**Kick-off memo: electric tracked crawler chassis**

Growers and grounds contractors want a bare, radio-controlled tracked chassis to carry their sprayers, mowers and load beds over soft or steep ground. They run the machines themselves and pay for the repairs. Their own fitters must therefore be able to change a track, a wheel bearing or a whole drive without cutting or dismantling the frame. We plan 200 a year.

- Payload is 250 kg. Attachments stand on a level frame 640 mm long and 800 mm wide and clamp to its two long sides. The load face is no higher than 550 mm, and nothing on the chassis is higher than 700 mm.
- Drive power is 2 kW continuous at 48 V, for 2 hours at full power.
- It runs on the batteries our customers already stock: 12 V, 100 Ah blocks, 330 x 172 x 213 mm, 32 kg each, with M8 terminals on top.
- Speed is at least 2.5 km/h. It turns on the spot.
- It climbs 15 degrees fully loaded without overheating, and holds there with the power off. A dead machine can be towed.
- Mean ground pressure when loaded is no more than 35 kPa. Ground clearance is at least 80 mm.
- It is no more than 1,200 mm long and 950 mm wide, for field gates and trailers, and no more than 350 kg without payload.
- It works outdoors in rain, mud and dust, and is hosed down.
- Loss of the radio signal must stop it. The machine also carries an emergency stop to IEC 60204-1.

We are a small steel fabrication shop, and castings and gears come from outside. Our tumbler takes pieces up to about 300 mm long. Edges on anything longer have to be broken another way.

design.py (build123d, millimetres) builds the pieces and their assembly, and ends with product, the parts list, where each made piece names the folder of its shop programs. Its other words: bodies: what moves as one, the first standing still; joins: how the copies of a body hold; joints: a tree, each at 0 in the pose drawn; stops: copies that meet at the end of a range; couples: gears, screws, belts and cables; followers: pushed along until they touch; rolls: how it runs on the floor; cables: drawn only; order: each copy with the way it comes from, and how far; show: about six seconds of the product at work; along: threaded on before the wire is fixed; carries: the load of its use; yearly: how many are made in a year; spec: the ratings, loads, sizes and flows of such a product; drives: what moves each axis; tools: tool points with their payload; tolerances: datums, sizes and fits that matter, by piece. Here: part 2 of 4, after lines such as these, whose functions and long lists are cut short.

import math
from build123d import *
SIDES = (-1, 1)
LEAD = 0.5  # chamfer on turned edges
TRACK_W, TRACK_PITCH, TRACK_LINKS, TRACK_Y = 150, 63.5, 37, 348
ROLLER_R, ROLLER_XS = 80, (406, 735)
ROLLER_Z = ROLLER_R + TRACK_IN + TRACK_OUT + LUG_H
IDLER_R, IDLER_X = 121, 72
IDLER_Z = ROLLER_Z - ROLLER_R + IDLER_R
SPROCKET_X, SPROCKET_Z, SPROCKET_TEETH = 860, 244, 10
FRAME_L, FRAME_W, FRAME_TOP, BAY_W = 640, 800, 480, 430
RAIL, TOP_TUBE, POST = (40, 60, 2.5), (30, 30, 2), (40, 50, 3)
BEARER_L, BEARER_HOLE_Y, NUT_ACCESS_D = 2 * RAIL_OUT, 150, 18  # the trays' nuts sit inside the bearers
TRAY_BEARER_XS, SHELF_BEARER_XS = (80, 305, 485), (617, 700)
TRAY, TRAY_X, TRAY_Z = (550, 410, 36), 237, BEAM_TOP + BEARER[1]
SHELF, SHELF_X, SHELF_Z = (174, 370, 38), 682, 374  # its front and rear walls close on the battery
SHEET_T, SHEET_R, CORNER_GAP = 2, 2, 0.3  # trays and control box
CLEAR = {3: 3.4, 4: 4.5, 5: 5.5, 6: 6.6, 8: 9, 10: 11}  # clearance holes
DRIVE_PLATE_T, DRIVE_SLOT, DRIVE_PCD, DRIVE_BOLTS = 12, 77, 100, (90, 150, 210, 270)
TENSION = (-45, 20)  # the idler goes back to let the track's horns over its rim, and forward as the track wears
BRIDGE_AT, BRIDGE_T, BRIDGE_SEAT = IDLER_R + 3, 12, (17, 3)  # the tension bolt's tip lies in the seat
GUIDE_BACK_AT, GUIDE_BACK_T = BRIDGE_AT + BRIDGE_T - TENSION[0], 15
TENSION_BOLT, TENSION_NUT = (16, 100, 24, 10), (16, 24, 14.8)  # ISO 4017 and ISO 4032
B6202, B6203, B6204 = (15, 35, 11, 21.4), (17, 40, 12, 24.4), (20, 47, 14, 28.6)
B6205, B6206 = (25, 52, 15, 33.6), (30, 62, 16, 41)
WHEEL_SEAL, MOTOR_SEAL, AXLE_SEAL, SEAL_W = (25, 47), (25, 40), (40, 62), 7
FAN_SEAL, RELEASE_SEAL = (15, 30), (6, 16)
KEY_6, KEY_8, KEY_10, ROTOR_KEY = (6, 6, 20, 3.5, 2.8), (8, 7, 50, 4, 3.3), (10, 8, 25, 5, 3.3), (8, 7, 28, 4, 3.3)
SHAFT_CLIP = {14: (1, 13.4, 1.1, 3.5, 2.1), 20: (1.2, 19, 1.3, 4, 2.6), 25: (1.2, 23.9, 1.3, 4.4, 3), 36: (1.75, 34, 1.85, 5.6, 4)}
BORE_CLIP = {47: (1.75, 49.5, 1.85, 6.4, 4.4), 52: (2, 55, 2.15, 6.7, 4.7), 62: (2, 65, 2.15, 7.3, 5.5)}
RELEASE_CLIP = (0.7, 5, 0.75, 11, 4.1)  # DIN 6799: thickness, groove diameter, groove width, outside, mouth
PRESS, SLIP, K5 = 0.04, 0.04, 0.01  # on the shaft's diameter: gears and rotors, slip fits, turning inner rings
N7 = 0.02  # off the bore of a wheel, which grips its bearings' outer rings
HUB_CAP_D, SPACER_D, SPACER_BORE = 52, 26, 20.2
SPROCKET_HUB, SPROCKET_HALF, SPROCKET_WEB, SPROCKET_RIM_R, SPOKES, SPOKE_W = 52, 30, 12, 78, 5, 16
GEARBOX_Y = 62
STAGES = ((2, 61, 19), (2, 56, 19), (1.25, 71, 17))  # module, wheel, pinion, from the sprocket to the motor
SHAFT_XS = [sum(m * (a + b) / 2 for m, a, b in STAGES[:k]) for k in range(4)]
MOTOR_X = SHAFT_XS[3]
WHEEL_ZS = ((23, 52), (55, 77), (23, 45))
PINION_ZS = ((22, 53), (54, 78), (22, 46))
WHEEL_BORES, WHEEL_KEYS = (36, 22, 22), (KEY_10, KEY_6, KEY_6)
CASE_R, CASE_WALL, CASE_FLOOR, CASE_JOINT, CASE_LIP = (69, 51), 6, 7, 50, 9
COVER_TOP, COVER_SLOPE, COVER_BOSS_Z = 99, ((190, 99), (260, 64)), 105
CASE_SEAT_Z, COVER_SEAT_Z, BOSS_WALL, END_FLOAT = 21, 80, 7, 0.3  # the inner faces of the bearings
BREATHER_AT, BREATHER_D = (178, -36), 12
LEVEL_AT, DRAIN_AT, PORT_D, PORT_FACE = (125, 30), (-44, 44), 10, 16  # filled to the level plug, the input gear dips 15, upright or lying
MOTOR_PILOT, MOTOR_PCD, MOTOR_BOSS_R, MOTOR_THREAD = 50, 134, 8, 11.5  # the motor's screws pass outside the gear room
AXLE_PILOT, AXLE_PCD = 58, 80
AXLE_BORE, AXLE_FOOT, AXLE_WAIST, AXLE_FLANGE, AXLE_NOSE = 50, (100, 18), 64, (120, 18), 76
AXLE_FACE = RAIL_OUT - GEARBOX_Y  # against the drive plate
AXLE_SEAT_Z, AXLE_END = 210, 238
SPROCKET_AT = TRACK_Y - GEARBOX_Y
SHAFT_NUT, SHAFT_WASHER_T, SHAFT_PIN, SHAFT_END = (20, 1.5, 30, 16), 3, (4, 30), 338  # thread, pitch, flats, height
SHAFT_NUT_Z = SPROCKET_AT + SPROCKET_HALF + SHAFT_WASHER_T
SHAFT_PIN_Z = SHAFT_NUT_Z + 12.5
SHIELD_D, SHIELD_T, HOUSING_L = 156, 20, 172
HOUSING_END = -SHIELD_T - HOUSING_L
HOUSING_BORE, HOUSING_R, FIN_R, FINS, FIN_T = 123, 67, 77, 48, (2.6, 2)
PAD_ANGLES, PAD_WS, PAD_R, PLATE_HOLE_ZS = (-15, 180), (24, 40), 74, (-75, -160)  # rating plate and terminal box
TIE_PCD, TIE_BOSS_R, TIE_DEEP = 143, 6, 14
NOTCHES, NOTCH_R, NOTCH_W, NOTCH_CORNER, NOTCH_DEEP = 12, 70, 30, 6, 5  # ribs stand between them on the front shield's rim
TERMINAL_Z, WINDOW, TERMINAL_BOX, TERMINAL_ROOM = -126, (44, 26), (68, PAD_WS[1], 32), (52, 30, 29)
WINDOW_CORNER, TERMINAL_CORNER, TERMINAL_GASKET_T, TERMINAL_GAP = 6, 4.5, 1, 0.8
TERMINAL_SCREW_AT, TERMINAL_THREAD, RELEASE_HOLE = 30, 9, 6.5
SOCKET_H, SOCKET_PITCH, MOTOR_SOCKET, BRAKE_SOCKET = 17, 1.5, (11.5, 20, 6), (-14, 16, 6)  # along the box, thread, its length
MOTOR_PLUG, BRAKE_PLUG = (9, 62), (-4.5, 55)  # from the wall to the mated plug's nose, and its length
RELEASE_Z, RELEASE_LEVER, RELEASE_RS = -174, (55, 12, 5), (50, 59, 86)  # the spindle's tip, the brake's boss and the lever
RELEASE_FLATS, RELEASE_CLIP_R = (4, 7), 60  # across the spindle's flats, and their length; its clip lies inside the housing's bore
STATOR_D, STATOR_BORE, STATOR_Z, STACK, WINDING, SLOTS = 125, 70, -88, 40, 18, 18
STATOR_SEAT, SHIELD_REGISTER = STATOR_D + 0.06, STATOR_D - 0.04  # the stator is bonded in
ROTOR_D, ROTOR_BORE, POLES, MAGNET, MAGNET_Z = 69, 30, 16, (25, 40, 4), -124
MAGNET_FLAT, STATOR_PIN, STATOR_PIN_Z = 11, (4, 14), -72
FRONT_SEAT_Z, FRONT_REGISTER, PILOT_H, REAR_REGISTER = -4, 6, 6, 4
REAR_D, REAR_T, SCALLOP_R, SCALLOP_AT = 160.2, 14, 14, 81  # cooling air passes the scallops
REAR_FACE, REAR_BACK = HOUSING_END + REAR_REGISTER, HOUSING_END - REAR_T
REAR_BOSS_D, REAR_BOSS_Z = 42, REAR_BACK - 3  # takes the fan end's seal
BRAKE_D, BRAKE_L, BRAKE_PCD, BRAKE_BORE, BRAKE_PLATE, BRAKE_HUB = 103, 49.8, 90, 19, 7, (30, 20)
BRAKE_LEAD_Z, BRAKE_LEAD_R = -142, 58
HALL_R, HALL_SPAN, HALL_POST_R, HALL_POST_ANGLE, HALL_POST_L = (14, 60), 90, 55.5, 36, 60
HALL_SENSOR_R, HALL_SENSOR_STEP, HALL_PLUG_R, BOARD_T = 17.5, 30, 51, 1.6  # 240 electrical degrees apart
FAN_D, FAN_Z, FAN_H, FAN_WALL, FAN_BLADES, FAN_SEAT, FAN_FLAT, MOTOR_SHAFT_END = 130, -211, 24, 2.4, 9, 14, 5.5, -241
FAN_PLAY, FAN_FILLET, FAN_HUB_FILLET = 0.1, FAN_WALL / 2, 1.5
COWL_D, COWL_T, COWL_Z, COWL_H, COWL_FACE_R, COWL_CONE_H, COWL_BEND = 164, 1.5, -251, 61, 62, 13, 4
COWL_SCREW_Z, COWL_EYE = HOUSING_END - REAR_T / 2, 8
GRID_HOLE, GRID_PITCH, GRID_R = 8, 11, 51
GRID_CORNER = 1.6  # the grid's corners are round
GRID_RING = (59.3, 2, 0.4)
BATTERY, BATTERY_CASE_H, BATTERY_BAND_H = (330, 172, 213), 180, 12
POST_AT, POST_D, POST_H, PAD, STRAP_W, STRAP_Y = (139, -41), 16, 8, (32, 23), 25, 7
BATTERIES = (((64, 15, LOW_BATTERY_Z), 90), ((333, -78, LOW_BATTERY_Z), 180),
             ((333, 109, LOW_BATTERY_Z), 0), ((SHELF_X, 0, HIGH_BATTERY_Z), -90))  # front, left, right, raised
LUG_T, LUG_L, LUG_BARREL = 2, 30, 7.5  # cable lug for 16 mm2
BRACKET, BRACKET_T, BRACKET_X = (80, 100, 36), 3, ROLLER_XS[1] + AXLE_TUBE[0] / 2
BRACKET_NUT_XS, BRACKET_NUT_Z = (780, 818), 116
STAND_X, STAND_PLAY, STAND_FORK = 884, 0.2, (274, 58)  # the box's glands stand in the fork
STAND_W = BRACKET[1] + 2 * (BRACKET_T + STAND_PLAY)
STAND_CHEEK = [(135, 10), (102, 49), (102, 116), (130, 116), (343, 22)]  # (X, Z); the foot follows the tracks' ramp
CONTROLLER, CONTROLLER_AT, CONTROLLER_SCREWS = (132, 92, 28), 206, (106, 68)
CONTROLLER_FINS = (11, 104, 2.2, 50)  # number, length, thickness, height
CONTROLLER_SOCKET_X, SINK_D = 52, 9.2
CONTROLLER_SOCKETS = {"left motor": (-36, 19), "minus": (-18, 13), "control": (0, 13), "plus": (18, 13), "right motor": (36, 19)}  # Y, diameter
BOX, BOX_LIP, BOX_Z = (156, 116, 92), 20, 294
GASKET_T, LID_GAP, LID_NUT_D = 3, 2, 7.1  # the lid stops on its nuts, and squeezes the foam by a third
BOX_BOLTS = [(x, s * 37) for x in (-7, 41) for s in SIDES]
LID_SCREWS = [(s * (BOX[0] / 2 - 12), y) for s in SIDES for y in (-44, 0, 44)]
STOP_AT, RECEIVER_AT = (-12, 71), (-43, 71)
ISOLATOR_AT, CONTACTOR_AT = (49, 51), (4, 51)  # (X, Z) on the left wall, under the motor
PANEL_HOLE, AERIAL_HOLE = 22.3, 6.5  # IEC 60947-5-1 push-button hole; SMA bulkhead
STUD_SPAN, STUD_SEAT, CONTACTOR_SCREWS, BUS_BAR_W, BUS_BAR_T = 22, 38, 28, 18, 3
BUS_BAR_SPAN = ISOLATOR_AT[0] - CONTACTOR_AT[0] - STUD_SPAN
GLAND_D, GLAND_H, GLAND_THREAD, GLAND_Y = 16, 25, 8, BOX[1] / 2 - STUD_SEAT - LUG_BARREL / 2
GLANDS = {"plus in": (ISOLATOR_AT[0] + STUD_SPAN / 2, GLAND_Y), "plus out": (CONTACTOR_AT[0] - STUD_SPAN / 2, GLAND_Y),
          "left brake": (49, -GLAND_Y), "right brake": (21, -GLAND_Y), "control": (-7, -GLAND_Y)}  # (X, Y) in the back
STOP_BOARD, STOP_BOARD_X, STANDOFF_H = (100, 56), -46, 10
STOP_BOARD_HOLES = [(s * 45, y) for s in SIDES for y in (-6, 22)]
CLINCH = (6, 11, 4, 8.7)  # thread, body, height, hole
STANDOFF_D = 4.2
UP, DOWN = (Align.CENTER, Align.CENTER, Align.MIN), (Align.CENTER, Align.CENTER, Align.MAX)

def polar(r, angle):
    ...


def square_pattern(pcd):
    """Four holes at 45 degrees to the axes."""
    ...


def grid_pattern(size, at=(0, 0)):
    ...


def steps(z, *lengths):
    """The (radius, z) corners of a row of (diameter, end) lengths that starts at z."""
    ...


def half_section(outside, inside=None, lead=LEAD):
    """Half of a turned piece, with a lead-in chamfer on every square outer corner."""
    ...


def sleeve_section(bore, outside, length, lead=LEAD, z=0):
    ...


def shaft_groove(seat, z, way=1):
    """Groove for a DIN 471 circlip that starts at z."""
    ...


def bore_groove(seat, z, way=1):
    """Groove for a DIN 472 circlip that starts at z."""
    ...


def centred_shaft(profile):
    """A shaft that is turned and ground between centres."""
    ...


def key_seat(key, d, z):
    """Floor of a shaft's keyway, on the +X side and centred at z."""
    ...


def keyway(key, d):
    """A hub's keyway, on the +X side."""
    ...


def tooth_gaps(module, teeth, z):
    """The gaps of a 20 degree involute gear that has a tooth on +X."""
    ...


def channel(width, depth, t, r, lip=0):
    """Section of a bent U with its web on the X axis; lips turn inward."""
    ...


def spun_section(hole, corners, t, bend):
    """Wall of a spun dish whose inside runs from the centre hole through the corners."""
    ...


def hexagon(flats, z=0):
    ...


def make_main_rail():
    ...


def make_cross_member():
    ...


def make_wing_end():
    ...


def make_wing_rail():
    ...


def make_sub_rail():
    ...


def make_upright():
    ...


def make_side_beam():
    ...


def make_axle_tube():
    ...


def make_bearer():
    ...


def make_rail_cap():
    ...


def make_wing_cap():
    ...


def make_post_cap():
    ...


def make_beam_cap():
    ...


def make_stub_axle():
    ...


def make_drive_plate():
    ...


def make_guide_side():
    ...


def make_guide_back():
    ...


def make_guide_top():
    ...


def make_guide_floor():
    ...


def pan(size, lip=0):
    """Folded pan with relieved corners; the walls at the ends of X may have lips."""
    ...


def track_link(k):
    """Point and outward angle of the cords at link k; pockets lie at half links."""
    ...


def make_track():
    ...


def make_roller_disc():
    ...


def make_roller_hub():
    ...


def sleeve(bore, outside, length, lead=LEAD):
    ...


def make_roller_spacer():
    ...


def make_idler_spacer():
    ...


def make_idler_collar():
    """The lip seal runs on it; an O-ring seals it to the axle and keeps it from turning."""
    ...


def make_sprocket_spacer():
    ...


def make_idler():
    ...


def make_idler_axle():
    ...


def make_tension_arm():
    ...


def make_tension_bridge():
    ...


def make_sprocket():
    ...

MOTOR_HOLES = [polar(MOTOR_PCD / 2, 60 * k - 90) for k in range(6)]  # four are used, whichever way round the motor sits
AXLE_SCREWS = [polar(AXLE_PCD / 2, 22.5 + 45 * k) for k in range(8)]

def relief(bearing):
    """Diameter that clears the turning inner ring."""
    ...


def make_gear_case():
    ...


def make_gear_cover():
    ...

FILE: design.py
def make_axle_housing():
    foot_top, flange_foot = COVER_BOSS_Z + AXLE_FOOT[1], AXLE_FACE - AXLE_FLANGE[1]
    with BuildPart() as housing:
        revolve(half_section(steps(COVER_BOSS_Z - 8, (AXLE_PILOT - SLIP, COVER_BOSS_Z), (AXLE_FOOT[0], foot_top), (AXLE_WAIST, flange_foot),
                                   (AXLE_FLANGE[0], AXLE_FACE), (AXLE_NOSE, AXLE_END)),
                             steps(COVER_BOSS_Z - 8, (AXLE_BORE, AXLE_SEAT_Z), (B6206[1], AXLE_END))))
        fillet([e for e in housing.edges().filter_by(GeomType.CIRCLE) if abs(e.radius - AXLE_WAIST / 2) < 0.01], 3)
        revolve(bore_groove(B6206[1], AXLE_SEAT_Z + B6206[2]), mode=Mode.SUBTRACT)
        with Locations(*[(x, y, foot_top) for x, y in AXLE_SCREWS]):  # M8
            Hole(4, AXLE_FOOT[1])
        with Locations(*[(*polar(DRIVE_PCD / 2, a), AXLE_FACE) for a in DRIVE_BOLTS]):  # M10
            Hole(5, AXLE_FLANGE[1])
    return housing.part


def gear_wheel(stage):
    (module, teeth, _), (low, high), bore = STAGES[stage], WHEEL_ZS[stage], WHEEL_BORES[stage]
    with BuildPart() as wheel:
        revolve(sleeve_section(bore, module * (teeth + 2), high - low))
        extrude(tooth_gaps(module, teeth, 0), amount=high - low, mode=Mode.SUBTRACT)
        extrude(keyway(WHEEL_KEYS[stage], bore), amount=high - low, mode=Mode.SUBTRACT)
    return wheel.part


def make_output_wheel():
    return gear_wheel(0)


def make_middle_wheel():
    return gear_wheel(1)


def make_input_wheel():
    return gear_wheel(2)


def pinion_d(stage):
    return STAGES[stage][0] * (STAGES[stage][2] + 2)


def pinion_gaps(stage):
    return tooth_gaps(STAGES[stage][0], STAGES[stage][2], PINION_ZS[stage][0])


def key_z(stage):
    return sum(WHEEL_ZS[stage]) / 2


COLLAR_D = 27
JOURNAL_ZS = (CASE_SEAT_Z - B6203[2], COVER_SEAT_Z + B6203[2])
COUNTERSHAFTS = {  # by the stage of the wheel that it carries
    1: steps(JOURNAL_ZS[0], (B6203[0] + K5, CASE_SEAT_Z), (WHEEL_BORES[1], PINION_ZS[0][0]), (pinion_d(0), PINION_ZS[0][1]),
             (COLLAR_D, WHEEL_ZS[1][0]), (WHEEL_BORES[1] + PRESS, COVER_SEAT_Z), (B6203[0] + K5, JOURNAL_ZS[1])),
    2: steps(JOURNAL_ZS[0], (B6203[0] + K5, CASE_SEAT_Z), (WHEEL_BORES[2] + PRESS, WHEEL_ZS[2][1]), (COLLAR_D, PINION_ZS[1][0]),
             (pinion_d(1), PINION_ZS[1][1]), (WHEEL_BORES[2], COVER_SEAT_Z), (B6203[0] + K5, JOURNAL_ZS[1]))}


def countershaft(stage):
    low, high = PINION_ZS[stage - 1]
    with BuildPart() as shaft:
        add(centred_shaft(COUNTERSHAFTS[stage]))
        extrude(pinion_gaps(stage - 1), amount=high - low, mode=Mode.SUBTRACT)
        extrude(key_seat(WHEEL_KEYS[stage], WHEEL_BORES[stage], key_z(stage)), amount=10, mode=Mode.SUBTRACT)
    return shaft.part


def make_second_countershaft():
    return countershaft(1)


def make_first_countershaft():
    return countershaft(2)


OUTPUT_SHAFT = steps(CASE_SEAT_Z - B6205[2], (B6205[0] + K5, CASE_SEAT_Z), (32, CASE_SEAT_Z + 0.8), (42, WHEEL_ZS[0][0]),
                     (WHEEL_BORES[0] + PRESS, WHEEL_ZS[0][1] + 6), (35, AXLE_SEAT_Z), (B6206[0] + K5, AXLE_SEAT_Z + B6206[2]),
                     (B6206[0] - SLIP, SPROCKET_AT + SPROCKET_HALF - 1), (SHAFT_NUT[0] - 2.4, SHAFT_NUT_Z - 0.5), (SHAFT_NUT[0], SHAFT_END))


def make_output_shaft():
    with BuildPart() as shaft:
        add(centred_shaft(OUTPUT_SHAFT))
        revolve(shaft_groove(WHEEL_BORES[0], WHEEL_ZS[0][1]), mode=Mode.SUBTRACT)
        extrude(key_seat(KEY_10, WHEEL_BORES[0], key_z(0)), amount=10, mode=Mode.SUBTRACT)
        extrude(key_seat(KEY_8, B6206[0], SPROCKET_AT), amount=10, mode=Mode.SUBTRACT)
        with Locations(Location((0, 0, SHAFT_PIN_Z), (0, 90, 0))):  # for the castle nut's pin
            Hole(SHAFT_PIN[0] / 2)
    return shaft.part


# ======================================================================== motor
TIE_HOLES = square_pattern(TIE_PCD)
BRAKE_SCREWS = [polar(BRAKE_PCD / 2, 120 * k) for k in range(3)]
HALL_POSTS = [polar(HALL_POST_R, 180 + s * HALL_POST_ANGLE) for s in SIDES]
BRAKE_HUB_Z = REAR_FACE + BRAKE_PLATE
HALL_Z = REAR_FACE + HALL_POST_L
MAGNET_SEAT_Z = MAGNET_Z - 12
REAR_SEAT_Z = REAR_FACE - 0.5  # the inner face of the rear bearing
MOTOR_SHAFT = steps(MOTOR_SHAFT_END, (FAN_SEAT, FAN_Z + 0.2), (B6202[0] + K5, REAR_SEAT_Z),
                    (BRAKE_BORE - SLIP, MAGNET_SEAT_Z), (MAGNET[0] - 0.05, MAGNET_Z + MAGNET[2]), (28, STATOR_Z),
                    (ROTOR_BORE + PRESS, STATOR_Z + STACK), (34, STATOR_Z + STACK + 8), (31, FRONT_SEAT_Z - B6205[2]),
                    (B6205[0] + K5, CASE_FLOOR), (17.5, PINION_ZS[2][0]), (pinion_d(2), PINION_ZS[2][1]))


def make_motor_shaft():
    with BuildPart() as shaft:
        add(centred_shaft(MOTOR_SHAFT))
        extrude(pinion_gaps(2), amount=PINION_ZS[2][1] - PINION_ZS[2][0], mode=Mode.SUBTRACT)
        revolve(shaft_groove(B6205[0], FRONT_SEAT_Z), mode=Mode.SUBTRACT)
        revolve(shaft_groove(FAN_SEAT, FAN_Z - FAN_H - 0.2, -1), mode=Mode.SUBTRACT)
        extrude(key_seat(KEY_6, BRAKE_BORE, BRAKE_HUB_Z + BRAKE_HUB[1] / 2), amount=10, mode=Mode.SUBTRACT)
        extrude(key_seat(ROTOR_KEY, ROTOR_BORE, STATOR_Z + STACK / 2), amount=10, mode=Mode.SUBTRACT)
        with Locations((MAGNET_FLAT, 0, MAGNET_Z + MAGNET[2])):  # clocks the magnet ring
            Box(MAGNET[0], MAGNET[0], MAGNET_Z + MAGNET[2] - MAGNET_SEAT_Z, align=(Align.MIN, Align.CENTER, Align.MAX), mode=Mode.SUBTRACT)
        with Locations((FAN_FLAT, 0, FAN_Z)):  # drives the fan
            Box(FAN_SEAT, FAN_SEAT, FAN_Z - MOTOR_SHAFT_END, align=(Align.MIN, Align.CENTER, Align.MAX), mode=Mode.SUBTRACT)
    return shaft.part


def housing_section():
    """The extrusion: fins all round, four screw ribs and two flat pads."""
    def free(angle):
        return all(abs((angle - pad + 180) % 360 - 180) > width / 2 for pad, width in zip(PAD_ANGLES, PAD_WS)) and abs(angle % 90 - 45) > 1

    with BuildSketch() as fin:
        Polygon((HOUSING_R - 1, -FIN_T[0] / 2), (FIN_R, -FIN_T[1] / 2), (FIN_R, FIN_T[1] / 2), (HOUSING_R - 1, FIN_T[0] / 2), align=None)
        fillet(fin.vertices().group_by(Axis.X)[-1], 0.8)
    with BuildSketch() as section:
        Circle(HOUSING_R)
        with Locations(*[Rot(0, 0, 360 * k / FINS) for k in range(FINS) if free(360 * k / FINS)]):
            add(fin.sketch)
        for pad, width in zip(PAD_ANGLES, PAD_WS):
            with Locations(Rot(0, 0, pad) * Pos(PAD_R - 6, 0)):
                RectangleRounded(12, width, 1)
        with PolarLocations(TIE_PCD / 2 - 2, 4, 45):
            SlotCenterToCenter(4, 2 * TIE_BOSS_R)
        Circle(HOUSING_BORE / 2, mode=Mode.SUBTRACT)
    return section.sketch


def radial(angle, r, z):
    """A place on a round face, with Z pointing outward."""
    return Location(Plane(origin=(*polar(r, angle), z), x_dir=(0, 0, 1), z_dir=polar(1, angle)))


def on_pad(z, r=PAD_R):
    """A place over the terminal box's pad."""
    return radial(PAD_ANGLES[1], r, z)


def seal_seat(seal):
    """Bore with a lead-in for a lip seal, from a face on z = 0 downward."""
    r, deep = seal[1] / 2, SEAL_W + LEAD
    with BuildPart() as seat:
        revolve(half_section([(r, -deep), (r, -LEAD), (r + LEAD, 0)], lead=0))
    return seat.part


def make_motor_housing():
    with BuildPart() as housing:
        extrude(Plane.XY.offset(HOUSING_END) * housing_section(), amount=HOUSING_L)
        r = STATOR_SEAT / 2
        revolve(half_section([(r, STATOR_Z), (r, -SHIELD_T - LEAD), (r + LEAD, -SHIELD_T)], lead=0), mode=Mode.SUBTRACT)
        revolve(half_section([(r + LEAD, HOUSING_END), (r, HOUSING_END + LEAD), (r, REAR_FACE + 1)], lead=0), mode=Mode.SUBTRACT)
        for end in (Pos(0, 0, -SHIELD_T), Location((0, 0, HOUSING_END), (180, 0, 0))):  # M5
            with Locations(*[end * Pos(x, y) for x, y in TIE_HOLES]):
                Hole(2.5, TIE_DEEP)
        with BuildSketch(Plane(on_pad(TERMINAL_Z))):  # a finger reaches the plugs of Hall board and brake through it
            RectangleRounded(*WINDOW, WINDOW_CORNER)
        extrude(amount=-20, mode=Mode.SUBTRACT)
        with Locations(*[on_pad(TERMINAL_Z + s * TERMINAL_SCREW_AT) for s in SIDES]):  # M4
            Hole(2, TERMINAL_THREAD)
        with Locations(on_pad(STATOR_PIN_Z)):
            Hole((STATOR_PIN[0] - N7) / 2, 20)
        with Locations(on_pad(RELEASE_Z)):
            Hole(RELEASE_HOLE / 2, 20)
            add(seal_seat(RELEASE_SEAL), mode=Mode.SUBTRACT)
        with Locations(*[radial(PAD_ANGLES[0], PAD_R, z) for z in PLATE_HOLE_ZS]):
            Hole(1.5, 5)
    return housing.part


def make_front_shield():
    inner = -SHIELD_T - FRONT_REGISTER
    with BuildPart() as shield:
        revolve(half_section(steps(inner, (SHIELD_REGISTER, -SHIELD_T), (SHIELD_D, 0), (MOTOR_PILOT - SLIP, PILOT_H)),
                             steps(inner, (B6205[1], FRONT_SEAT_Z), (MOTOR_SEAL[1], PILOT_H))))
        revolve(bore_groove(B6205[1], FRONT_SEAT_Z - B6205[2], -1), mode=Mode.SUBTRACT)
        with Locations(*TIE_HOLES):
            CounterBoreHole(CLEAR[5] / 2, 5, 6)
        with Locations(*MOTOR_HOLES):  # M6
            Hole(3, MOTOR_THREAD)
        with BuildSketch(Plane.XY.offset(-SHIELD_T)):
            with PolarLocations(NOTCH_R, NOTCHES):
                RectangleRounded(NOTCH_W, NOTCH_W, NOTCH_CORNER, align=(Align.MIN, Align.CENTER))
        extrude(amount=NOTCH_DEEP, mode=Mode.SUBTRACT)
    return shield.part


def make_rear_shield():
    with BuildPart() as shield:
        revolve(half_section(steps(REAR_BOSS_Z, (REAR_BOSS_D, REAR_BACK), (REAR_D, HOUSING_END), (SHIELD_REGISTER, REAR_FACE)),
                             steps(REAR_BOSS_Z, (FAN_SEAL[1], REAR_BOSS_Z + SEAL_W + LEAD), (relief(B6202), REAR_SEAT_Z - B6202[2] - 0.5), (B6202[1], REAR_FACE))))
        with PolarLocations(SCALLOP_AT, 8, 22.5):
            Hole(SCALLOP_R)
        with Locations(*TIE_HOLES):
            Hole(CLEAR[5] / 2)
        with Locations(*BRAKE_SCREWS):  # M5
            Hole(2.5)
        with Locations(*[(x, y, REAR_FACE) for x, y in HALL_POSTS]):  # M3
            Hole(1.5, 8)
        with Locations(*[radial(90 * k, REAR_D / 2, COWL_SCREW_Z) for k in range(4)]):  # M4
            Hole(2, 9)
    return shield.part


def make_fan():
    hub, disc = FAN_SEAT / 2 + FAN_PLAY + FAN_WALL, FAN_D / 2 - 10
    with BuildPart() as fan:
        with BuildSketch() as star:
            Circle(hub)
            with PolarLocations(FAN_D / 4 + hub / 2 - 1, FAN_BLADES):  # radial, since the motor runs both ways
                Rectangle(FAN_D / 2 - hub + 2, FAN_WALL)
            fillet(star.vertices().sort_by_distance((0, 0, 0))[:2 * FAN_BLADES], FAN_HUB_FILLET)
        extrude(amount=-FAN_H, taper=0.75)
        revolve(half_section([(hub - 0.5, -FAN_H), (hub - 0.3, -8), (35, -FAN_H), (FAN_D / 2 - 4, -FAN_H), (FAN_D / 2 + 1, 5 - FAN_H), (FAN_D / 2 + 1, 0)], lead=0),
                mode=Mode.INTERSECT)
        revolve(half_section([(disc - 0.1, -FAN_WALL), (disc, 0)], lead=0))
        fillet([e for e in fan.edges().filter_by_position(Axis.Z, -FAN_WALL - 0.01, -FAN_WALL + 0.01) if (e @ 0.5).length < disc - 1], FAN_FILLET)  # roots of blades and hub
        with BuildSketch():
            Circle(FAN_SEAT / 2 + FAN_PLAY)
            with Locations((FAN_FLAT + FAN_PLAY, 0)):
                Rectangle(FAN_SEAT, FAN_SEAT, align=(Align.MIN, Align.CENTER), mode=Mode.SUBTRACT)
        extrude(amount=-FAN_H, taper=-0.55, mode=Mode.SUBTRACT)
        chamfer(fan.faces().sort_by(Axis.Z)[-1].inner_wires()[0].edges(), LEAD)
    return fan.part


COWL_INSIDE = [(COWL_FACE_R, 0), (COWL_D / 2 - COWL_T, COWL_CONE_H), (COWL_D / 2 - COWL_T, COWL_H)]
GRID = [((i + 0.5) * GRID_PITCH, (j + 0.5) * GRID_PITCH) for j in range(-5, 5) for i in range(-5, 5)
        if GRID_PITCH < GRID_PITCH * math.hypot(i + 0.5, j + 0.5) < GRID_R + 2]


def make_fan_cowl():
    with BuildPart() as cowl:
        revolve(spun_section(COWL_EYE, COWL_INSIDE, COWL_T, COWL_BEND))
        with BuildSketch():
            with Locations(*GRID):
                RectangleRounded(GRID_HOLE, GRID_HOLE, GRID_CORNER)
        extrude(amount=-COWL_T, mode=Mode.SUBTRACT)
        r, width, deep = GRID_RING
        revolve(sleeve_section(2 * r - width, 2 * r + width, deep, 0, -COWL_T), mode=Mode.SUBTRACT)
        with Locations(*[radial(90 * k, COWL_D / 2, COWL_SCREW_Z - COWL_Z) for k in range(4)]):
            Hole(CLEAR[4] / 2, 3)
    return cowl.part


def terminal_wall(x):
    """A place on the outside of the terminal box's socket wall, with Z pointing outward."""
    return Location(Plane(origin=(x, -TERMINAL_BOX[1] / 2, SOCKET_H), x_dir=(1, 0, 0), z_dir=(0, -1, 0)))


TERMINAL_WALL = (TERMINAL_BOX[1] - TERMINAL_ROOM[1]) / 2
TERMINAL_SCREWS = [(s * TERMINAL_SCREW_AT, 0) for s in SIDES]


def make_terminal_box():
    with BuildPart() as box:
        Box(*TERMINAL_BOX, align=UP)
        with BuildSketch():
            RectangleRounded(*TERMINAL_ROOM[:2], TERMINAL_CORNER)
        extrude(amount=TERMINAL_ROOM[2], mode=Mode.SUBTRACT)
        with Locations(*TERMINAL_SCREWS):
            Hole(CLEAR[4] / 2)
        for x, d, _ in (MOTOR_SOCKET, BRAKE_SOCKET):  # M20 x 1.5 and M16 x 1.5
            with Locations(terminal_wall(x)):
                Hole(d / 2, TERMINAL_WALL + 1)
    return box.part


def make_terminal_gasket():
    with BuildPart() as gasket:
        with BuildSketch():
            RectangleRounded(TERMINAL_BOX[0] + 3, TERMINAL_BOX[1], 2)
            RectangleRounded(TERMINAL_ROOM[0] - 3, TERMINAL_ROOM[1], 4, mode=Mode.SUBTRACT)
            with Locations(*TERMINAL_SCREWS):
                Circle(CLEAR[4] / 2, mode=Mode.SUBTRACT)
        extrude(amount=TERMINAL_GASKET_T)
    return gasket.part


def make_hall_board():
    with BuildPart() as board:
        with BuildSketch() as outline:
            Circle(HALL_R[1])
            Polygon((0, 0), *[polar(2 * HALL_R[1], 180 + s * HALL_SPAN / 2) for s in SIDES], align=None, mode=Mode.INTERSECT)
            Circle(HALL_R[0], mode=Mode.SUBTRACT)
            with Locations(*HALL_POSTS):
                Circle(1.6, mode=Mode.SUBTRACT)
        extrude(amount=BOARD_T)
    return board.part


# ======================================================================== control box
def top_wall(at):
    """A place (Y, Z) on the outside of the top wall, with Z pointing outward and X toward the lid."""
    return Location(Plane(origin=(BOX[0] / 2, *at), x_dir=(0, 0, 1), z_dir=(1, 0, 0)))


def left_wall(at):
    """A place (X, Z) on the outside of the left wall, with Z pointing outward."""
    return Location(Plane(origin=(at[0], BOX[1] / 2, at[1]), x_dir=(1, 0, 0), z_dir=(0, 1, 0)))


CONTACTOR_HOLES = [(CONTACTOR_AT[0], CONTACTOR_AT[1] + s * CONTACTOR_SCREWS / 2) for s in SIDES]
BOARD_POSTS = [(STOP_BOARD_X + y, -x) for x, y in STOP_BOARD_HOLES]
BOX_HOLES = ([(top_wall(STOP_AT), PANEL_HOLE), (top_wall(RECEIVER_AT), AERIAL_HOLE), (left_wall(ISOLATOR_AT), PANEL_HOLE)]
             + [(left_wall(at), CLEAR[4]) for at in CONTACTOR_HOLES] + [(Pos(x, y, BOX[2]), LID_NUT_D) for x, y in LID_SCREWS]
             + [(Pos(x, y), d) for row, d in ((GLANDS.values(), GLAND_D + 0.3), (BOX_BOLTS, CLINCH[3]), (BOARD_POSTS, STANDOFF_D)) for x, y in row])
CONTROLLER_HOLES = grid_pattern(CONTROLLER_SCREWS, (CONTROLLER_AT, 0))
STAND_HOLES = [(BOX_Z + x, y) for x, y in BOX_BOLTS]
CHEEK_HOLES = [(BRACKET_NUT_Z, STAND_X - x) for x in BRACKET_NUT_XS]
STAND_FOOT, STAND_TOP = STAND_CHEEK[0][0], STAND_CHEEK[-1][0]


def stand_fork():
    with BuildSketch() as fork:
        with Locations((STAND_FORK[0], 0)):
            RectangleRounded(STAND_TOP, STAND_FORK[1], 4, align=(Align.MIN, Align.CENTER))
    return fork.sketch


def make_box_stand():
    with BuildPart() as stand:
        extrude(Plane.YZ * channel(STAND_W, STAND_CHEEK[2][1], BRACKET_T, BRACKET_T), amount=STAND_TOP)
        with BuildSketch(Plane.XZ):
            Polygon((STAND_FOOT, 0), *STAND_CHEEK, (STAND_TOP, 0), align=None)
            with Locations(*CHEEK_HOLES):
                Circle(CLEAR[6] / 2, mode=Mode.SUBTRACT)
        extrude(amount=STAND_W, both=True, mode=Mode.INTERSECT)
        extrude(stand_fork(), amount=BRACKET_T, mode=Mode.SUBTRACT)
        with Locations(*STAND_HOLES):
            Hole(CLEAR[6] / 2, BRACKET_T)
        with Locations(*[Location((x, y, 0), (180, 0, 0)) for x, y in CONTROLLER_HOLES]):
            CounterSinkHole(CLEAR[4] / 2, SINK_D / 2, BRACKET_T, 90)
    return stand.part


def make_control_box():
    with BuildPart() as box:
        add(pan(BOX, BOX_LIP))  # its corners are filled with sealant, and so are the threads through its walls and lid; drawn as folded
        for place, d in BOX_HOLES:
            with Locations(place):
                Cylinder(d / 2, 2 * SHEET_T, mode=Mode.SUBTRACT)
    return box.part


def make_box_lid():
    with BuildPart() as lid:
        with BuildSketch():
            RectangleRounded(BOX[0], BOX[1], 3)
            with Locations(*LID_SCREWS):
                Circle(CLEAR[4] / 2, mode=Mode.SUBTRACT)
        extrude(amount=SHEET_T)
    return lid.part


def make_lid_gasket():
    with BuildPart() as gasket:
        with BuildSketch():
            RectangleRounded(BOX[0], BOX[1], 3)
            RectangleRounded(BOX[0] - 2 * BOX_LIP, BOX[1] - 16, 3, mode=Mode.SUBTRACT)
            with Locations(*LID_SCREWS):
                Circle(LID_NUT_D / 2 + 0.2, mode=Mode.SUBTRACT)
        extrude(amount=GASKET_T)
    return gasket.part


def make_bus_bar():
    with BuildPart() as bar:
        with BuildSketch():
            SlotCenterToCenter(BUS_BAR_SPAN, BUS_BAR_W)
            with GridLocations(BUS_BAR_SPAN, 0, 2, 1):
                Circle(CLEAR[8] / 2, mode=Mode.SUBTRACT)
        extrude(amount=BUS_BAR_T)
    return bar.part


def make_stop_board():
    with BuildPart() as board:
        with BuildSketch():
            Rectangle(*STOP_BOARD)
            with Locations(*STOP_BOARD_HOLES):
                Circle(1.6, mode=Mode.SUBTRACT)
        extrude(amount=BOARD_T)
    return board.part


# ======================================================================== bought: batteries and switchgear
def make_battery_case():
    length, width, _ = BATTERY
    with BuildPart() as case:
        with BuildSketch(Plane.XY.offset(BATTERY_CASE_H)):
            RectangleRounded(length - 3, width - 3, 5)
        extrude(amount=-BATTERY_CASE_H, taper=0.4)
    return case.part


POST_PLACES = [(s * POST_AT[0], POST_AT[1], BATTERY[2]) for s in SIDES]  # plus, minus
POST_SUNK, STRAP_NOTCH = 14, 9


def terminal_pad():
    """Round behind the post, and square toward the battery's edge."""
    with BuildSketch() as pad:
        Circle(PAD[0] / 2)
        Rectangle(*PAD, align=(Align.CENTER, Align.MAX))
        fillet(pad.vertices().group_by(Axis.Y)[0], 2)
    return pad.sketch


def make_battery_lid():
    length, width, height = BATTERY
    with BuildPart() as lid:
        with BuildSketch(Plane.XY.offset(BATTERY_CASE_H)):
            RectangleRounded(length, width, 5)
        extrude(amount=BATTERY_BAND_H)
        with BuildSketch(Plane.XY.offset(height)):
            RectangleRounded(length - 5, width - 5, 4)
            with GridLocations(length - 5, 0, 2, 1):  # finger grips, where the strap is anchored
                RectangleRounded(2 * STRAP_NOTCH, 90, 3, mode=Mode.SUBTRACT)
        extrude(amount=BATTERY_CASE_H + BATTERY_BAND_H - height)
        chamfer(lid.edges().group_by(Axis.Z)[-1], 1)
        with BuildSketch(Plane.XY.offset(height)):  # seam of the valve cover
            with Locations((0, 20)):
                RectangleRounded(length - 100, width - 70, 6)
                RectangleRounded(length - 103, width - 73, 4.5, mode=Mode.SUBTRACT)
            with Locations(*[place[:2] for place in POST_PLACES]):
                add(terminal_pad())
        extrude(amount=-1, mode=Mode.SUBTRACT)
        with Locations(*POST_PLACES):
            Hole(POST_D / 2, POST_SUNK)
    return lid.part


def make_post_seal():
    """The resin that is poured round a terminal."""
    with BuildPart() as seal:
        with BuildSketch():
            add(terminal_pad())
            Circle(POST_D / 2, mode=Mode.SUBTRACT)
        extrude(amount=-1)
    return seal.part


def make_battery_post():
    with BuildPart() as post:
        revolve(half_section(steps(-POST_SUNK, (POST_D, POST_H))))
        with Locations((0, 0, POST_H)):  # M8
            Hole(4, 17)
    return post.part


def strap(arch_x, rise):
    """Webbing handle: it comes out of the grips at both ends and lies slack on the lid."""
    end, top, t = BATTERY[0] / 2 - 2.5 - STRAP_NOTCH, BATTERY[2], 1.2
    toward = 1 if arch_x > 0 else -1
    flat = arch_x - toward * (110 + rise)
    with BuildPart() as webbing:
        with BuildSketch(Plane.XZ.offset(-STRAP_Y)):
            with BuildLine():
                for lift in (0, t):
                    near, far = toward * (end + lift), -toward * (end + lift)
                    Polyline((far, top - 14), (far, top + lift), (flat, top + lift))
                    Spline((flat, top + lift), (arch_x, top + rise + lift), (near, top + 3), tangents=((toward, 0), (0, -1)), tangent_scalars=(1, 0.8))
                    Line((near, top + 3), (near, top - 14))
                for s in SIDES:
                    Line((s * end, top - 14), (s * (end + t), top - 14))
            make_face()
        extrude(amount=STRAP_W / 2, both=True)
    return webbing.part


def tongue():
    """For an M8 stud; it points along +X."""
    with BuildPart() as ring:
        with BuildSketch():
            with Locations((3, 0)):
                SlotOverall(22, 14)
            Circle(4.2, mode=Mode.SUBTRACT)
        extrude(amount=LUG_T)
    return ring.part

def make_cable_lug():
    with BuildPart() as lug:
        add(tongue())
        with Locations(Plane.YZ.offset(11)):
            with Locations((0, LUG_BARREL / 2)):
                Cylinder(LUG_BARREL / 2, LUG_L - 11, align=UP)
    return lug.part


def stud_fuse(length, height):
    """The blade fuse lies in the holder, right at the stud."""
    with BuildPart() as holder:
        with Locations((11, 0)):
            Box(length - 11, 14, height, align=(Align.MIN, Align.CENTER, Align.MIN))
        fillet(holder.edges().filter_by(Axis.X).group_by(Axis.Z)[-1], 3)
        add(tongue())
    return holder.part


def make_main_plug():
    """Fused plug in a clear housing; its leads enter at both ends of Z."""
    with BuildPart() as holder:
        Box(22, 32, 60, align=DOWN)
        fillet(holder.edges(), 3)
        with Locations((0, 0, -30)):
            with GridLocations(22, 0, 2, 1):
                Box(2, 20, 30, mode=Mode.SUBTRACT)
    return holder.part


def charge_cavities(deep):
    with BuildPart() as cavities:
        with Locations((3, 0, -48)):
            with GridLocations(0, 16, 1, 2):
                Box(7, 13, deep, align=UP)
    return cavities.part


def make_charge_plug():
    """Two-pole keyed plug; its leads enter from +Z."""
    with BuildPart() as plug:
        Box(16, 36, 48, align=DOWN)
        fillet(plug.edges().filter_by(Axis.Z), 2)
        add(charge_cavities(16), mode=Mode.SUBTRACT)
    return plug.part


def make_charge_cap():
    with BuildPart() as cap:
        with BuildSketch(Plane.XY.offset(-48)):
            RectangleRounded(16, 36, 2)
        extrude(amount=-2)
        add(charge_cavities(8))
    return cap.part


def make_controller():
    """Sealed and finned; it stands on its base, with its plugs mated."""
    (length, width, height), (fins, fin_l, fin_t, fin_h) = CONTROLLER, CONTROLLER_FINS
    with BuildPart() as unit:
        Box(length, width, height, align=UP)
        with Locations(((fin_l - length) / 2, 0, height)):
            with GridLocations(0, (width - fin_t) / (fins - 1), 1, fins):
                Box(fin_l, fin_t, fin_h, align=UP)
        for y, d in CONTROLLER_SOCKETS.values():
            with Locations((CONTROLLER_SOCKET_X, y, height)):
                Cylinder(d / 2, d, align=UP)
        with Locations(*grid_pattern(CONTROLLER_SCREWS)):  # M4
            Hole(2, 9)
    return unit.part


def switch_studs():
    """Two M8 studs at the back of a switch that is mounted behind the wall."""
    with BuildPart() as studs:
        for s in SIDES:
            add(turned_at(s * STUD_SPAN / 2, steps(-STUD_SEAT - 13, (8, -STUD_SEAT), (13, -STUD_SEAT + 5))))
    return studs.part


def turned_at(x, outside):
    with BuildPart() as part:
        revolve(half_section(outside))
    return part.part.moved(Pos(x, 0, 0))


def make_isolator_body():
    with BuildPart() as body:
        revolve(half_section(steps(-STUD_SEAT + 4, (38, -SHEET_T), (22, 10))))
        with Locations((0, 0, 10)):
            Hole(6.1, 14)
        add(switch_studs())
    return body.part


def make_isolator_knob():
    with BuildPart() as knob:
        with Locations((0, 0, 10.2)):
            Cylinder(6, 14, align=DOWN)
            Cylinder(10, 5, align=UP)
            with BuildSketch(Plane.XY.offset(10.2)):
                SlotOverall(44, 10)
        extrude(amount=20, taper=4)
    return knob.part


def make_contactor():
    with BuildPart() as body:
        with Locations((0, 0, -SHEET_T)):
            Box(40, 40, STUD_SEAT - 4 - SHEET_T, align=DOWN)
        fillet(body.edges().filter_by(Axis.Z), 4)
        add(switch_studs())
        with Locations(*[(0, s * CONTACTOR_SCREWS / 2, -SHEET_T) for s in SIDES]):  # M4
            Hole(2, 9)
    return body.part


def make_receiver():
    with BuildPart() as receiver:
        with Locations((-14, 0, -SHEET_T)):
            Box(60, 21, 24, align=DOWN)
        fillet(receiver.edges().filter_by(Axis.Z), 2)
        with Locations((0, 0, -SHEET_T)):  # SMA bulkhead socket, 1/4-36
            Cylinder(3.175, 9, align=UP)
    return receiver.part


def make_aerial():
    with BuildPart() as aerial:
        revolve(half_section([(5, 0), (5, 10), (4, 14), (3.5, 28)], lead=1))
        Cylinder(3.175, 8, align=UP, mode=Mode.SUBTRACT)
    return aerial.part


def make_stop_body():
    with BuildPart() as body:
        revolve(half_section(steps(-13, (22, 0), (29.5, 11))))
        with Locations((0, 0, 11)):
            Hole(9.15, 6)
    return body.part


def make_stop_head():
    with BuildPart() as head:
        revolve(half_section(steps(10.2, (18, 20), (40, 39)), lead=0))
        fillet(head.edges().group_by(Axis.Z)[-1], 9)
    return head.part


def make_stop_contacts():
    with BuildPart() as contacts:
        with Locations((0, 0, -13)):
            Box(29.5, 29.5, 6, align=DOWN)
        with Locations((0, 0, -19)):
            with GridLocations(10, 0, 2, 1):
                Box(9.7, 38, 28, align=DOWN)
    return contacts.part


def make_gland():
    with BuildPart() as gland:
        extrude(hexagon(19), amount=3.5)
        extrude(hexagon(19, 5.5), amount=13.5)
        revolve(half_section([(GLAND_D / 2, -GLAND_THREAD), (GLAND_D / 2, 19), (9.3, 19), (9, 22), (7, GLAND_H)]))
        Hole(5)
    return gland.part


def make_motor_socket():
    """M23 hybrid socket, with an M20 stud."""
    _, d, stud = MOTOR_SOCKET
    with BuildPart() as socket:
        revolve(half_section(steps(-stud, (d, 4), (23, 24))))
        extrude(hexagon(24), amount=4)
    return socket.part


def make_motor_plug():
    with BuildPart() as plug:
        revolve(half_section(steps(0, (27, 22), (24, 46), (21, MOTOR_PLUG[1]))))
        Cylinder(23 / 2, 15, align=UP, mode=Mode.SUBTRACT)
    return plug.part


def make_brake_socket():
    """M12 socket, with an M16 stud."""
    _, d, stud = BRAKE_SOCKET
    with BuildPart() as socket:
        revolve(half_section(steps(-stud, (d, 0), (20, 4))))
        with Locations((0, 0, 4)):
            Hole(6, 9)
    return socket.part


def make_brake_plug():
    with BuildPart() as plug:
        revolve(half_section(steps(0, (12, 8.5), (20, 22.5), (19, BRAKE_PLUG[1]))))
    return plug.part


# ======================================================================== bought: motor parts
def make_stator():
    with BuildPart() as stack:
        Cylinder(STATOR_D / 2, STACK, align=UP)
        Hole(STATOR_BORE / 2)
        with PolarLocations(STATOR_BORE / 2, SLOTS, 180 / SLOTS):  # slot mouths
            Box(4, 2.5, STACK, align=UP, mode=Mode.SUBTRACT)
        with Locations(polar(STATOR_D / 2, PAD_ANGLES[1])):  # timing groove, behind a tooth of phase U
            Box(6, STATOR_PIN[0] + 0.1, STACK, align=UP, mode=Mode.SUBTRACT)
    return stack.part


def make_end_winding():
    with BuildPart() as winding:
        revolve(sleeve_section(STATOR_BORE + 6, STATOR_D - 9, WINDING, 4))
        with Locations((0, 0, WINDING)):
            with PolarLocations((STATOR_D + STATOR_BORE) / 4, SLOTS, 180 / SLOTS):  # between the coils
                Box(30, 2, 10, align=DOWN, mode=Mode.SUBTRACT)
    return winding.part


def make_rotor():
    with BuildPart() as rotor:
        revolve(sleeve_section(ROTOR_BORE, ROTOR_D, STACK))
        with PolarLocations(ROTOR_D / 2, POLES, 180 / POLES):  # between the magnets
            Box(6, 1, STACK, align=UP, mode=Mode.SUBTRACT)
        extrude(keyway(ROTOR_KEY, ROTOR_BORE), amount=STACK, mode=Mode.SUBTRACT)
    return rotor.part


def make_magnet_ring():
    bore, outside, height = MAGNET
    with BuildPart() as ring:
        with BuildSketch():
            Circle(outside / 2)
            with BuildSketch(mode=Mode.SUBTRACT):
                Circle(bore / 2)
                with Locations((MAGNET_FLAT + 0.03, 0)):
                    Rectangle(bore, bore, align=(Align.MIN, Align.CENTER), mode=Mode.SUBTRACT)
        extrude(amount=height)
    return ring.part


def make_brake_body():
    with BuildPart() as body:
        Cylinder(BRAKE_D / 2, BRAKE_PLATE - 0.1, align=UP)
        revolve(half_section(steps(2 * BRAKE_PLATE + 0.1, (BRAKE_D - 1, 20), (BRAKE_D, BRAKE_L))))  # armature and coil
        with Locations(*BRAKE_SCREWS):
            Cylinder(4.5, BRAKE_L, align=UP)
            Hole(2.65)
        Hole(BRAKE_HUB[0] / 2 + 0.5)
        with Locations(on_pad(RELEASE_Z - REAR_FACE, RELEASE_RS[1])):  # the release cam, which takes the lever's spindle
            Cylinder(7, 12, align=DOWN)
            Hole(RELEASE_SEAL[0] / 2 + 0.05, RELEASE_RS[1] - RELEASE_RS[0] + 0.2)
        with Locations(on_pad(BRAKE_LEAD_Z - REAR_FACE, BRAKE_LEAD_R)):  # the coil's keyed plug
            Box(6, 10, 7, align=DOWN)
    return body.part


def make_release_lever():
    """A quarter turn forces the armature back, and the cam stays past its centre."""
    (length, width, t), (tip, _, under) = RELEASE_LEVER, RELEASE_RS
    (flats, flats_l), (_, groove, groove_w, _, _) = RELEASE_FLATS, RELEASE_CLIP
    with BuildPart() as lever:
        revolve(half_section(steps(tip, (RELEASE_SEAL[0], PAD_R + 1), (width + 2, under + t + 1))))
        with BuildSketch(Plane.XY.offset(under)):
            SlotCenterPoint((0, (length - width / 2) / 2), (0, length - width / 2), width)
        extrude(amount=t)
        revolve(sleeve_section(groove, width, groove_w, 0, RELEASE_CLIP_R), mode=Mode.SUBTRACT)
        with Locations(*[(0, s * (flats + width) / 2, tip) for s in SIDES]):  # the flats turn the cam inside the brake
            Box(width, width, flats_l, align=UP, mode=Mode.SUBTRACT)
    return lever.part


def make_brake_disc():
    with BuildPart() as disc:
        Cylinder(BRAKE_PCD / 2 - 5.5, BRAKE_PLATE, align=UP)
        revolve(sleeve_section(BRAKE_BORE, *BRAKE_HUB))
        Hole(BRAKE_BORE / 2)
        extrude(keyway(KEY_6, BRAKE_BORE), amount=BRAKE_HUB[1], mode=Mode.SUBTRACT)
    return disc.part


# ======================================================================== bought: standard parts
def inner_ring(bearing):
    return sleeve(bearing[0], bearing[3], bearing[2], 0.6)


def outer_ring(bearing):
    return sleeve(bearing[3] + 0.6, bearing[1], bearing[2], 0.6)


def lip_seal(shaft, outside):
    """The air side lies on z = 0."""
    r, big = shaft / 2, outside / 2
    with BuildPart() as seal:
        revolve(half_section([(big - 0.5, 0), (big, 0.7), (big, SEAL_W - 0.7), (big - 0.5, SEAL_W), (big - 2, SEAL_W), (big - 2, 2), (r + 2.5, 2), (r + 2.5, SEAL_W - 0.5)],
                             [(r + 1.5, 0), (r + 1.5, 2), (r, 5), (r + 1.5, SEAL_W - 0.5)], lead=0))
    return seal.part


def o_ring(bore, cord):
    with BuildPart() as ring:
        Torus((bore + cord) / 2, cord / 2)
    return ring.part


def make_release_clip():
    t, groove, _, outside, mouth = RELEASE_CLIP
    with BuildPart() as clip:
        with BuildSketch():
            Circle(outside / 2)
            Circle(groove / 2, mode=Mode.SUBTRACT)
            Rectangle(outside, mouth, align=(Align.MIN, Align.CENTER), mode=Mode.SUBTRACT)
        extrude(amount=t)
    return clip.part


def shaft_circlip(seat):
    t, groove, _, lug, back = SHAFT_CLIP[seat]
    r = groove / 2
    with BuildPart() as clip:
        with BuildSketch():
            with Locations((-0.2 * back, 0)):
                Circle(r + 0.8 * back)
            Rectangle(r + lug, 3 * lug, align=(Align.MIN, Align.CENTER))
            Circle(r + lug, mode=Mode.INTERSECT)
            Circle(r, mode=Mode.SUBTRACT)
            Rectangle(2 * r, lug, align=(Align.MIN, Align.CENTER), mode=Mode.SUBTRACT)
            with Locations(*[(math.sqrt((r + lug / 2) ** 2 - lug ** 2), s * lug) for s in SIDES]):
                Circle(lug / 5, mode=Mode.SUBTRACT)
        extrude(amount=t)
    return clip.part


def bore_circlip(seat):
    t, groove, _, lug, back = BORE_CLIP[seat]
    r = groove / 2
    with BuildPart() as clip:
        with BuildSketch():
            Circle(r)
            with Locations((0.2 * back, 0)):
                Circle(r - 0.8 * back, mode=Mode.SUBTRACT)
            with Locations((r - lug, 0)):
                Rectangle(lug, 2.8 * lug, align=(Align.MIN, Align.CENTER))
            Circle(r, mode=Mode.INTERSECT)
            Rectangle(r, 1.2 * lug, align=(Align.MIN, Align.CENTER), mode=Mode.SUBTRACT)
            with Locations(*[(r - 0.6 * lug, s * lug) for s in SIDES]):
                Circle(lug / 5, mode=Mode.SUBTRACT)
        extrude(amount=t)
    return clip.part


def parallel_key(key, d):
    """It lies in its seat on the +X side of a shaft of diameter d."""
    with BuildPart() as part:
        extrude(key_seat(key, d, 0), amount=key[1])
    return part.part


def threaded_end(d, length):
    return half_section([(0.4 * d, -length), (d / 2, 0.1 * d - length), (d / 2, 0)], lead=0)


def cap_screw(d, length):
    """ISO 4762"""
    with BuildPart() as screw:
        revolve(threaded_end(d, length))
        Cylinder({4: 7, 5: 8.5, 6: 10, 8: 13}[d] / 2, d, align=UP)
        extrude(hexagon({4: 3, 5: 4, 6: 5, 8: 6}[d], d), amount=-0.55 * d, mode=Mode.SUBTRACT)
    return screw.part


def button_screw(d, length):
    """ISO 7380"""
    head, height, socket = {3: (5.7, 1.65, 2), 4: (7.6, 2.2, 2.5), 6: (10.5, 3.3, 4)}[d]
    with BuildPart() as screw:
        revolve(threaded_end(d, length))
        with BuildSketch(Plane.XZ):
            with BuildLine():
                Polyline((0.35 * d, height), (0, height), (0, 0), (head / 2, 0), (head / 2, 0.15 * height))
                RadiusArc((head / 2, 0.15 * height), (0.35 * d, height), -d)
            make_face()
        revolve()
        extrude(hexagon(socket, height), amount=-0.6 * height, mode=Mode.SUBTRACT)
    return screw.part


def sunk_screw(d, length):
    """ISO 10642"""
    with BuildPart() as screw:
        revolve(threaded_end(d, length))
        revolve(half_section([(d / 2, -0.62 * d), (1.12 * d, 0)], lead=0))
        extrude(hexagon(0.625 * d), amount=-0.4 * d, mode=Mode.SUBTRACT)
    return screw.part


def flange_bolt(d, length):
    """DIN 6921"""
    flats, height, flange = {6: (10, 6.6, 14.2), 8: (13, 8.1, 18), 10: (15, 9.2, 22.3)}[d]
    with BuildPart() as bolt:
        extrude(hexagon(flats), amount=height)
        revolve(half_section([(flange / 2, 0), (flange / 2, height - 0.3 * flange + 0.15 * flats), (0.45 * flats, height)], lead=0), mode=Mode.INTERSECT)
        revolve(half_section([(flange / 2, 0), (flange / 2, 0.15 * d), (flats / 2 - 0.2, 0.3 * d)], lead=0))
        revolve(threaded_end(d, length))
    return bolt.part


def hex_nut(d, flats, height):
    with BuildPart() as nut:
        extrude(hexagon(flats), amount=height)
        Hole(d / 2)
    return nut.part


def make_castle_nut():
    d, _, flats, height = SHAFT_NUT
    with BuildPart() as nut:
        extrude(hexagon(flats), amount=height - 6)
        Cylinder(flats / 2 - 1, height, align=UP)
        Hole(d / 2)
        with Locations((0, 0, height)):
            with PolarLocations(0, 3):
                Box(flats, SHAFT_PIN[0] + 0.5, 6, align=DOWN, mode=Mode.SUBTRACT)
    return nut.part


def pin(d, length):
    with BuildPart() as part:
        revolve(half_section(steps(0, (d, length)), lead=0.1 * d))
    return part.part


def make_tension_bolt():
    d, length, flats, height = TENSION_BOLT
    with BuildPart() as bolt:
        extrude(hexagon(flats), amount=height)
        revolve(threaded_end(d, length))
    return bolt.part


def make_clinch_nut():
    d, body, height, shank = CLINCH
    with BuildPart() as nut:
        revolve(half_section(steps(-0.9, (shank, 0), (body, height)), steps(-0.9, (d, height)), lead=0))
    return nut.part


def make_hall_post():
    with BuildPart() as post:
        extrude(hexagon(5.5), amount=HALL_POST_L)
        revolve(threaded_end(3, 6))
        with Locations((0, 0, HALL_POST_L)):
            Hole(1.5, 7)
    return post.part


def make_grease_nipple():
    with BuildPart() as nipple:
        revolve(threaded_end(6, 5.5))
        extrude(hexagon(7), amount=3)
        revolve(half_section([(3, 3), (2.45, 4.4), (2.45, 5.8), (3.25, 6.8), (3.25, 7.9), (1.6, 10.5)], lead=0))
    return nipple.part


def make_breather():
    with BuildPart() as plug:
        revolve(threaded_end(BREATHER_D, 8))
        extrude(hexagon(17), amount=5)
        revolve(half_section(steps(5, (10, 7), (15, 11)), lead=1))
    return plug.part


def make_port_plug():
    """DIN 908"""
    with BuildPart() as plug:
        revolve(threaded_end(PORT_D, 8))
        Cylinder(7, 3, align=UP)
        extrude(hexagon(5, 3), amount=-5, mode=Mode.SUBTRACT)
    return plug.part


def make_hub_cap():
    with BuildPart() as cap:
        revolve(half_section(steps(-8, (B6204[1], 0), (HUB_CAP_D, 2)), lead=0.8))
        Cylinder(B6204[1] / 2 - 2, 8, align=DOWN, mode=Mode.SUBTRACT)
    return cap.part


# ======================================================================== places
def facing(origin, z_dir, x_dir=(1, 0, 0)):
    return Location(Plane(origin=origin, x_dir=x_dir, z_dir=z_dir))


def lift(z):
    return Pos(0, 0, z)


def standing(x, y, z):
    """For a plate that is drawn as seen from the left; y is its right face."""
    return Pos(x, y, z) * Rot(90, 0, 0)


def right_face(side, inner, t):
    return inner + t if side > 0 else -inner


FLIP, ACROSS, UPRIGHT = Rot(180, 0, 0), Rot(0, 0, 90), Rot(0, -90, 0)
ENDS = (FLIP, Pos())  # the inboard and the outboard end of a hub
TOP_TUBE_Z = FRAME_TOP - TOP_TUBE[1] / 2
ROLLERS = [facing((x, s * TRACK_Y, ROLLER_Z), (0, s, 0), (0, 0, 1)) for s in SIDES for x in ROLLER_XS]
IDLERS = [facing((IDLER_X, s * TRACK_Y, IDLER_Z), (0, s, 0)) for s in SIDES]
BOLT_HEAD_AT = BRIDGE_AT + BRIDGE_T - BRIDGE_SEAT[1] + TENSION_BOLT[1]
BOLT_OUT = math.ceil(BRIDGE_SEAT[1] - TENSION[0] + GUIDE_BACK_T + TENSION_NUT[2])  # so far back it is well clear of its thread


def on_tensioner(x):
    """A place on the tension bolt's line, with Z to the rear."""
    return facing((x, 0, 0), (1, 0, 0), (0, 0, 1))


# The right drive stands upright; the left one lies forward under the raised battery
DRIVES = [facing((SPROCKET_X, s * GEARBOX_Y, SPROCKET_Z), (0, s, 0), toward) for s, toward in zip(SIDES, ((-1, 0, 0), (0, 0, 1)))]
AXLES = [facing((SPROCKET_X, s * GEARBOX_Y, SPROCKET_Z), (0, s, 0)) for s in SIDES]
MOTORS = [drive * Pos(MOTOR_X, 0) * Rot(0, 0, turn) for drive, turn in zip(DRIVES, (180, 0))]
TERMINALS = [motor * on_pad(TERMINAL_Z, PAD_R + TERMINAL_GAP) * Rot(0, 0, turn) for motor, turn in zip(MOTORS, (180, 0))]  # sockets up and forward
MOTOR_SOCKETS, BRAKE_SOCKETS = [[box * terminal_wall(socket[0]) for box in TERMINALS] for socket in (MOTOR_SOCKET, BRAKE_SOCKET)]
RELEASES = [motor * on_pad(RELEASE_Z, 0) for motor in MOTORS]
POCKET_ANGLE = max((track_link(k + 0.5) for k in range(TRACK_LINKS)), key=lambda link: link[0].X)[1]


def shaft_places(drive, angle):
    """The four shafts from the sprocket's to the motor's, turned so that the teeth mesh."""
    places = [drive * Rot(0, 0, angle)]
    for x, (_, wheel, pinion) in zip(SHAFT_XS[1:], STAGES):
        angle = (180 + 180 / pinion - angle * wheel / pinion) % (360 / pinion)
        places.append(drive * Pos(x, 0) * Rot(0, 0, angle))
    return places


OUTPUTS, SECONDS, FIRSTS, ROTORS = zip(shaft_places(DRIVES[0], POCKET_ANGLE - 180), shaft_places(DRIVES[1], 90 - POCKET_ANGLE))
COUNTER_BEARINGS = [shafts[k] * lift(z) for k in (0, 1) for shafts in (SECONDS, FIRSTS) for z in (JOURNAL_ZS[0], COVER_SEAT_Z)]
PAN_SCREWS = [Pos(x, s * BEARER_HOLE_Y, z + SHEET_T) for xs, z in ((TRAY_BEARER_XS, TRAY_Z), (SHELF_BEARER_XS, SHELF_Z)) for x in xs for s in SIDES]
BATTERY_PLACES = [Pos(*at) * Rot(0, 0, turn) for at, turn in BATTERIES]
POSTS = [battery * Pos(*post) for battery in BATTERY_PLACES for post in POST_PLACES]  # plus and minus of each battery
LUG_HEADINGS = ((45,), (12, -82), (-45,), (45,), (-25,), (-150,), (-10, 92), (-80,))  # the lugs on each post
BATTERY_LUGS = [Pos(post.position) * lift(POST_H + n * LUG_T) * Rot(0, 0, heading)
                for post, headings in zip(POSTS, LUG_HEADINGS) for n, heading in enumerate(headings)]
CHARGE_LUG = BATTERY_LUGS.pop(8)  # the charge fuse takes this place
STAND, CONTROL = facing((STAND_X, 0, 0), (-1, 0, 0), (0, 0, 1)), facing((STAND_X, 0, BOX_Z), (1, 0, 0), (0, 0, 1))
CHEEK_PLACES = [facing((x, s * BRACKET[1] / 2, BRACKET_NUT_Z), (0, s, 0)) for s in SIDES for x in BRACKET_NUT_XS]
CONTROLLER_PLACE = STAND * Pos(CONTROLLER_AT, 0, BRACKET_T)
STOP, RECEIVER = [CONTROL * top_wall(at) for at in (STOP_AT, RECEIVER_AT)]
ISOLATOR, CONTACTOR = [CONTROL * left_wall(at) for at in (ISOLATOR_AT, CONTACTOR_AT)]
GLAND_PLACES = {name: CONTROL * Pos(*at) * FLIP for name, at in GLANDS.items()}
STUDS = [switch * Pos(s * STUD_SPAN / 2, 0, -STUD_SEAT) * FLIP for switch in (ISOLATOR, CONTACTOR) for s in SIDES[::-1]]  # in the current's order
STUD_LUGS = [STUDS[0] * Rot(0, 0, -90), STUDS[3] * Rot(0, 0, -90)]
STUD_FUSES = [stud * lift(t) * ACROSS for stud, t in zip(STUDS[2:], (BUS_BAR_T, LUG_T))]  # before and behind the contactor, facing the lid
BOARD_PLACE = CONTROL * Pos(STOP_BOARD_X, 0, STANDOFF_H) * Rot(0, 0, -90)

if __name__ == "__main__":
    main_rail, cross_member, wing_end, wing_rail = make_main_rail(), make_cross_member(), make_wing_end(), make_wing_rail()
    sub_rail, upright, side_beam, axle_tube, bearer = make_sub_rail(), make_upright(), make_side_beam(), make_axle_tube(), make_bearer()
    rail_cap, wing_cap, post_cap, beam_cap = make_rail_cap(), make_wing_cap(), make_post_cap(), make_beam_cap()
    stub_axle, drive_plate = make_stub_axle(), make_drive_plate()
    guide_side, guide_back, guide_top, guide_floor = make_guide_side(), make_guide_back(), make_guide_top(), make_guide_floor()
    track, roller_hub, roller_disc, roller_spacer = make_track(), make_roller_hub(), make_roller_disc(), make_roller_spacer()
    idler, idler_axle, idler_spacer, idler_collar = make_idler(), make_idler_axle(), make_idler_spacer(), make_idler_collar()
    arm, bridge, sprocket, sprocket_spacer = make_tension_arm(), make_tension_bridge(), make_sprocket(), make_sprocket_spacer()
    gear_case, gear_cover, axle_housing = make_gear_case(), make_gear_cover(), make_axle_housing()
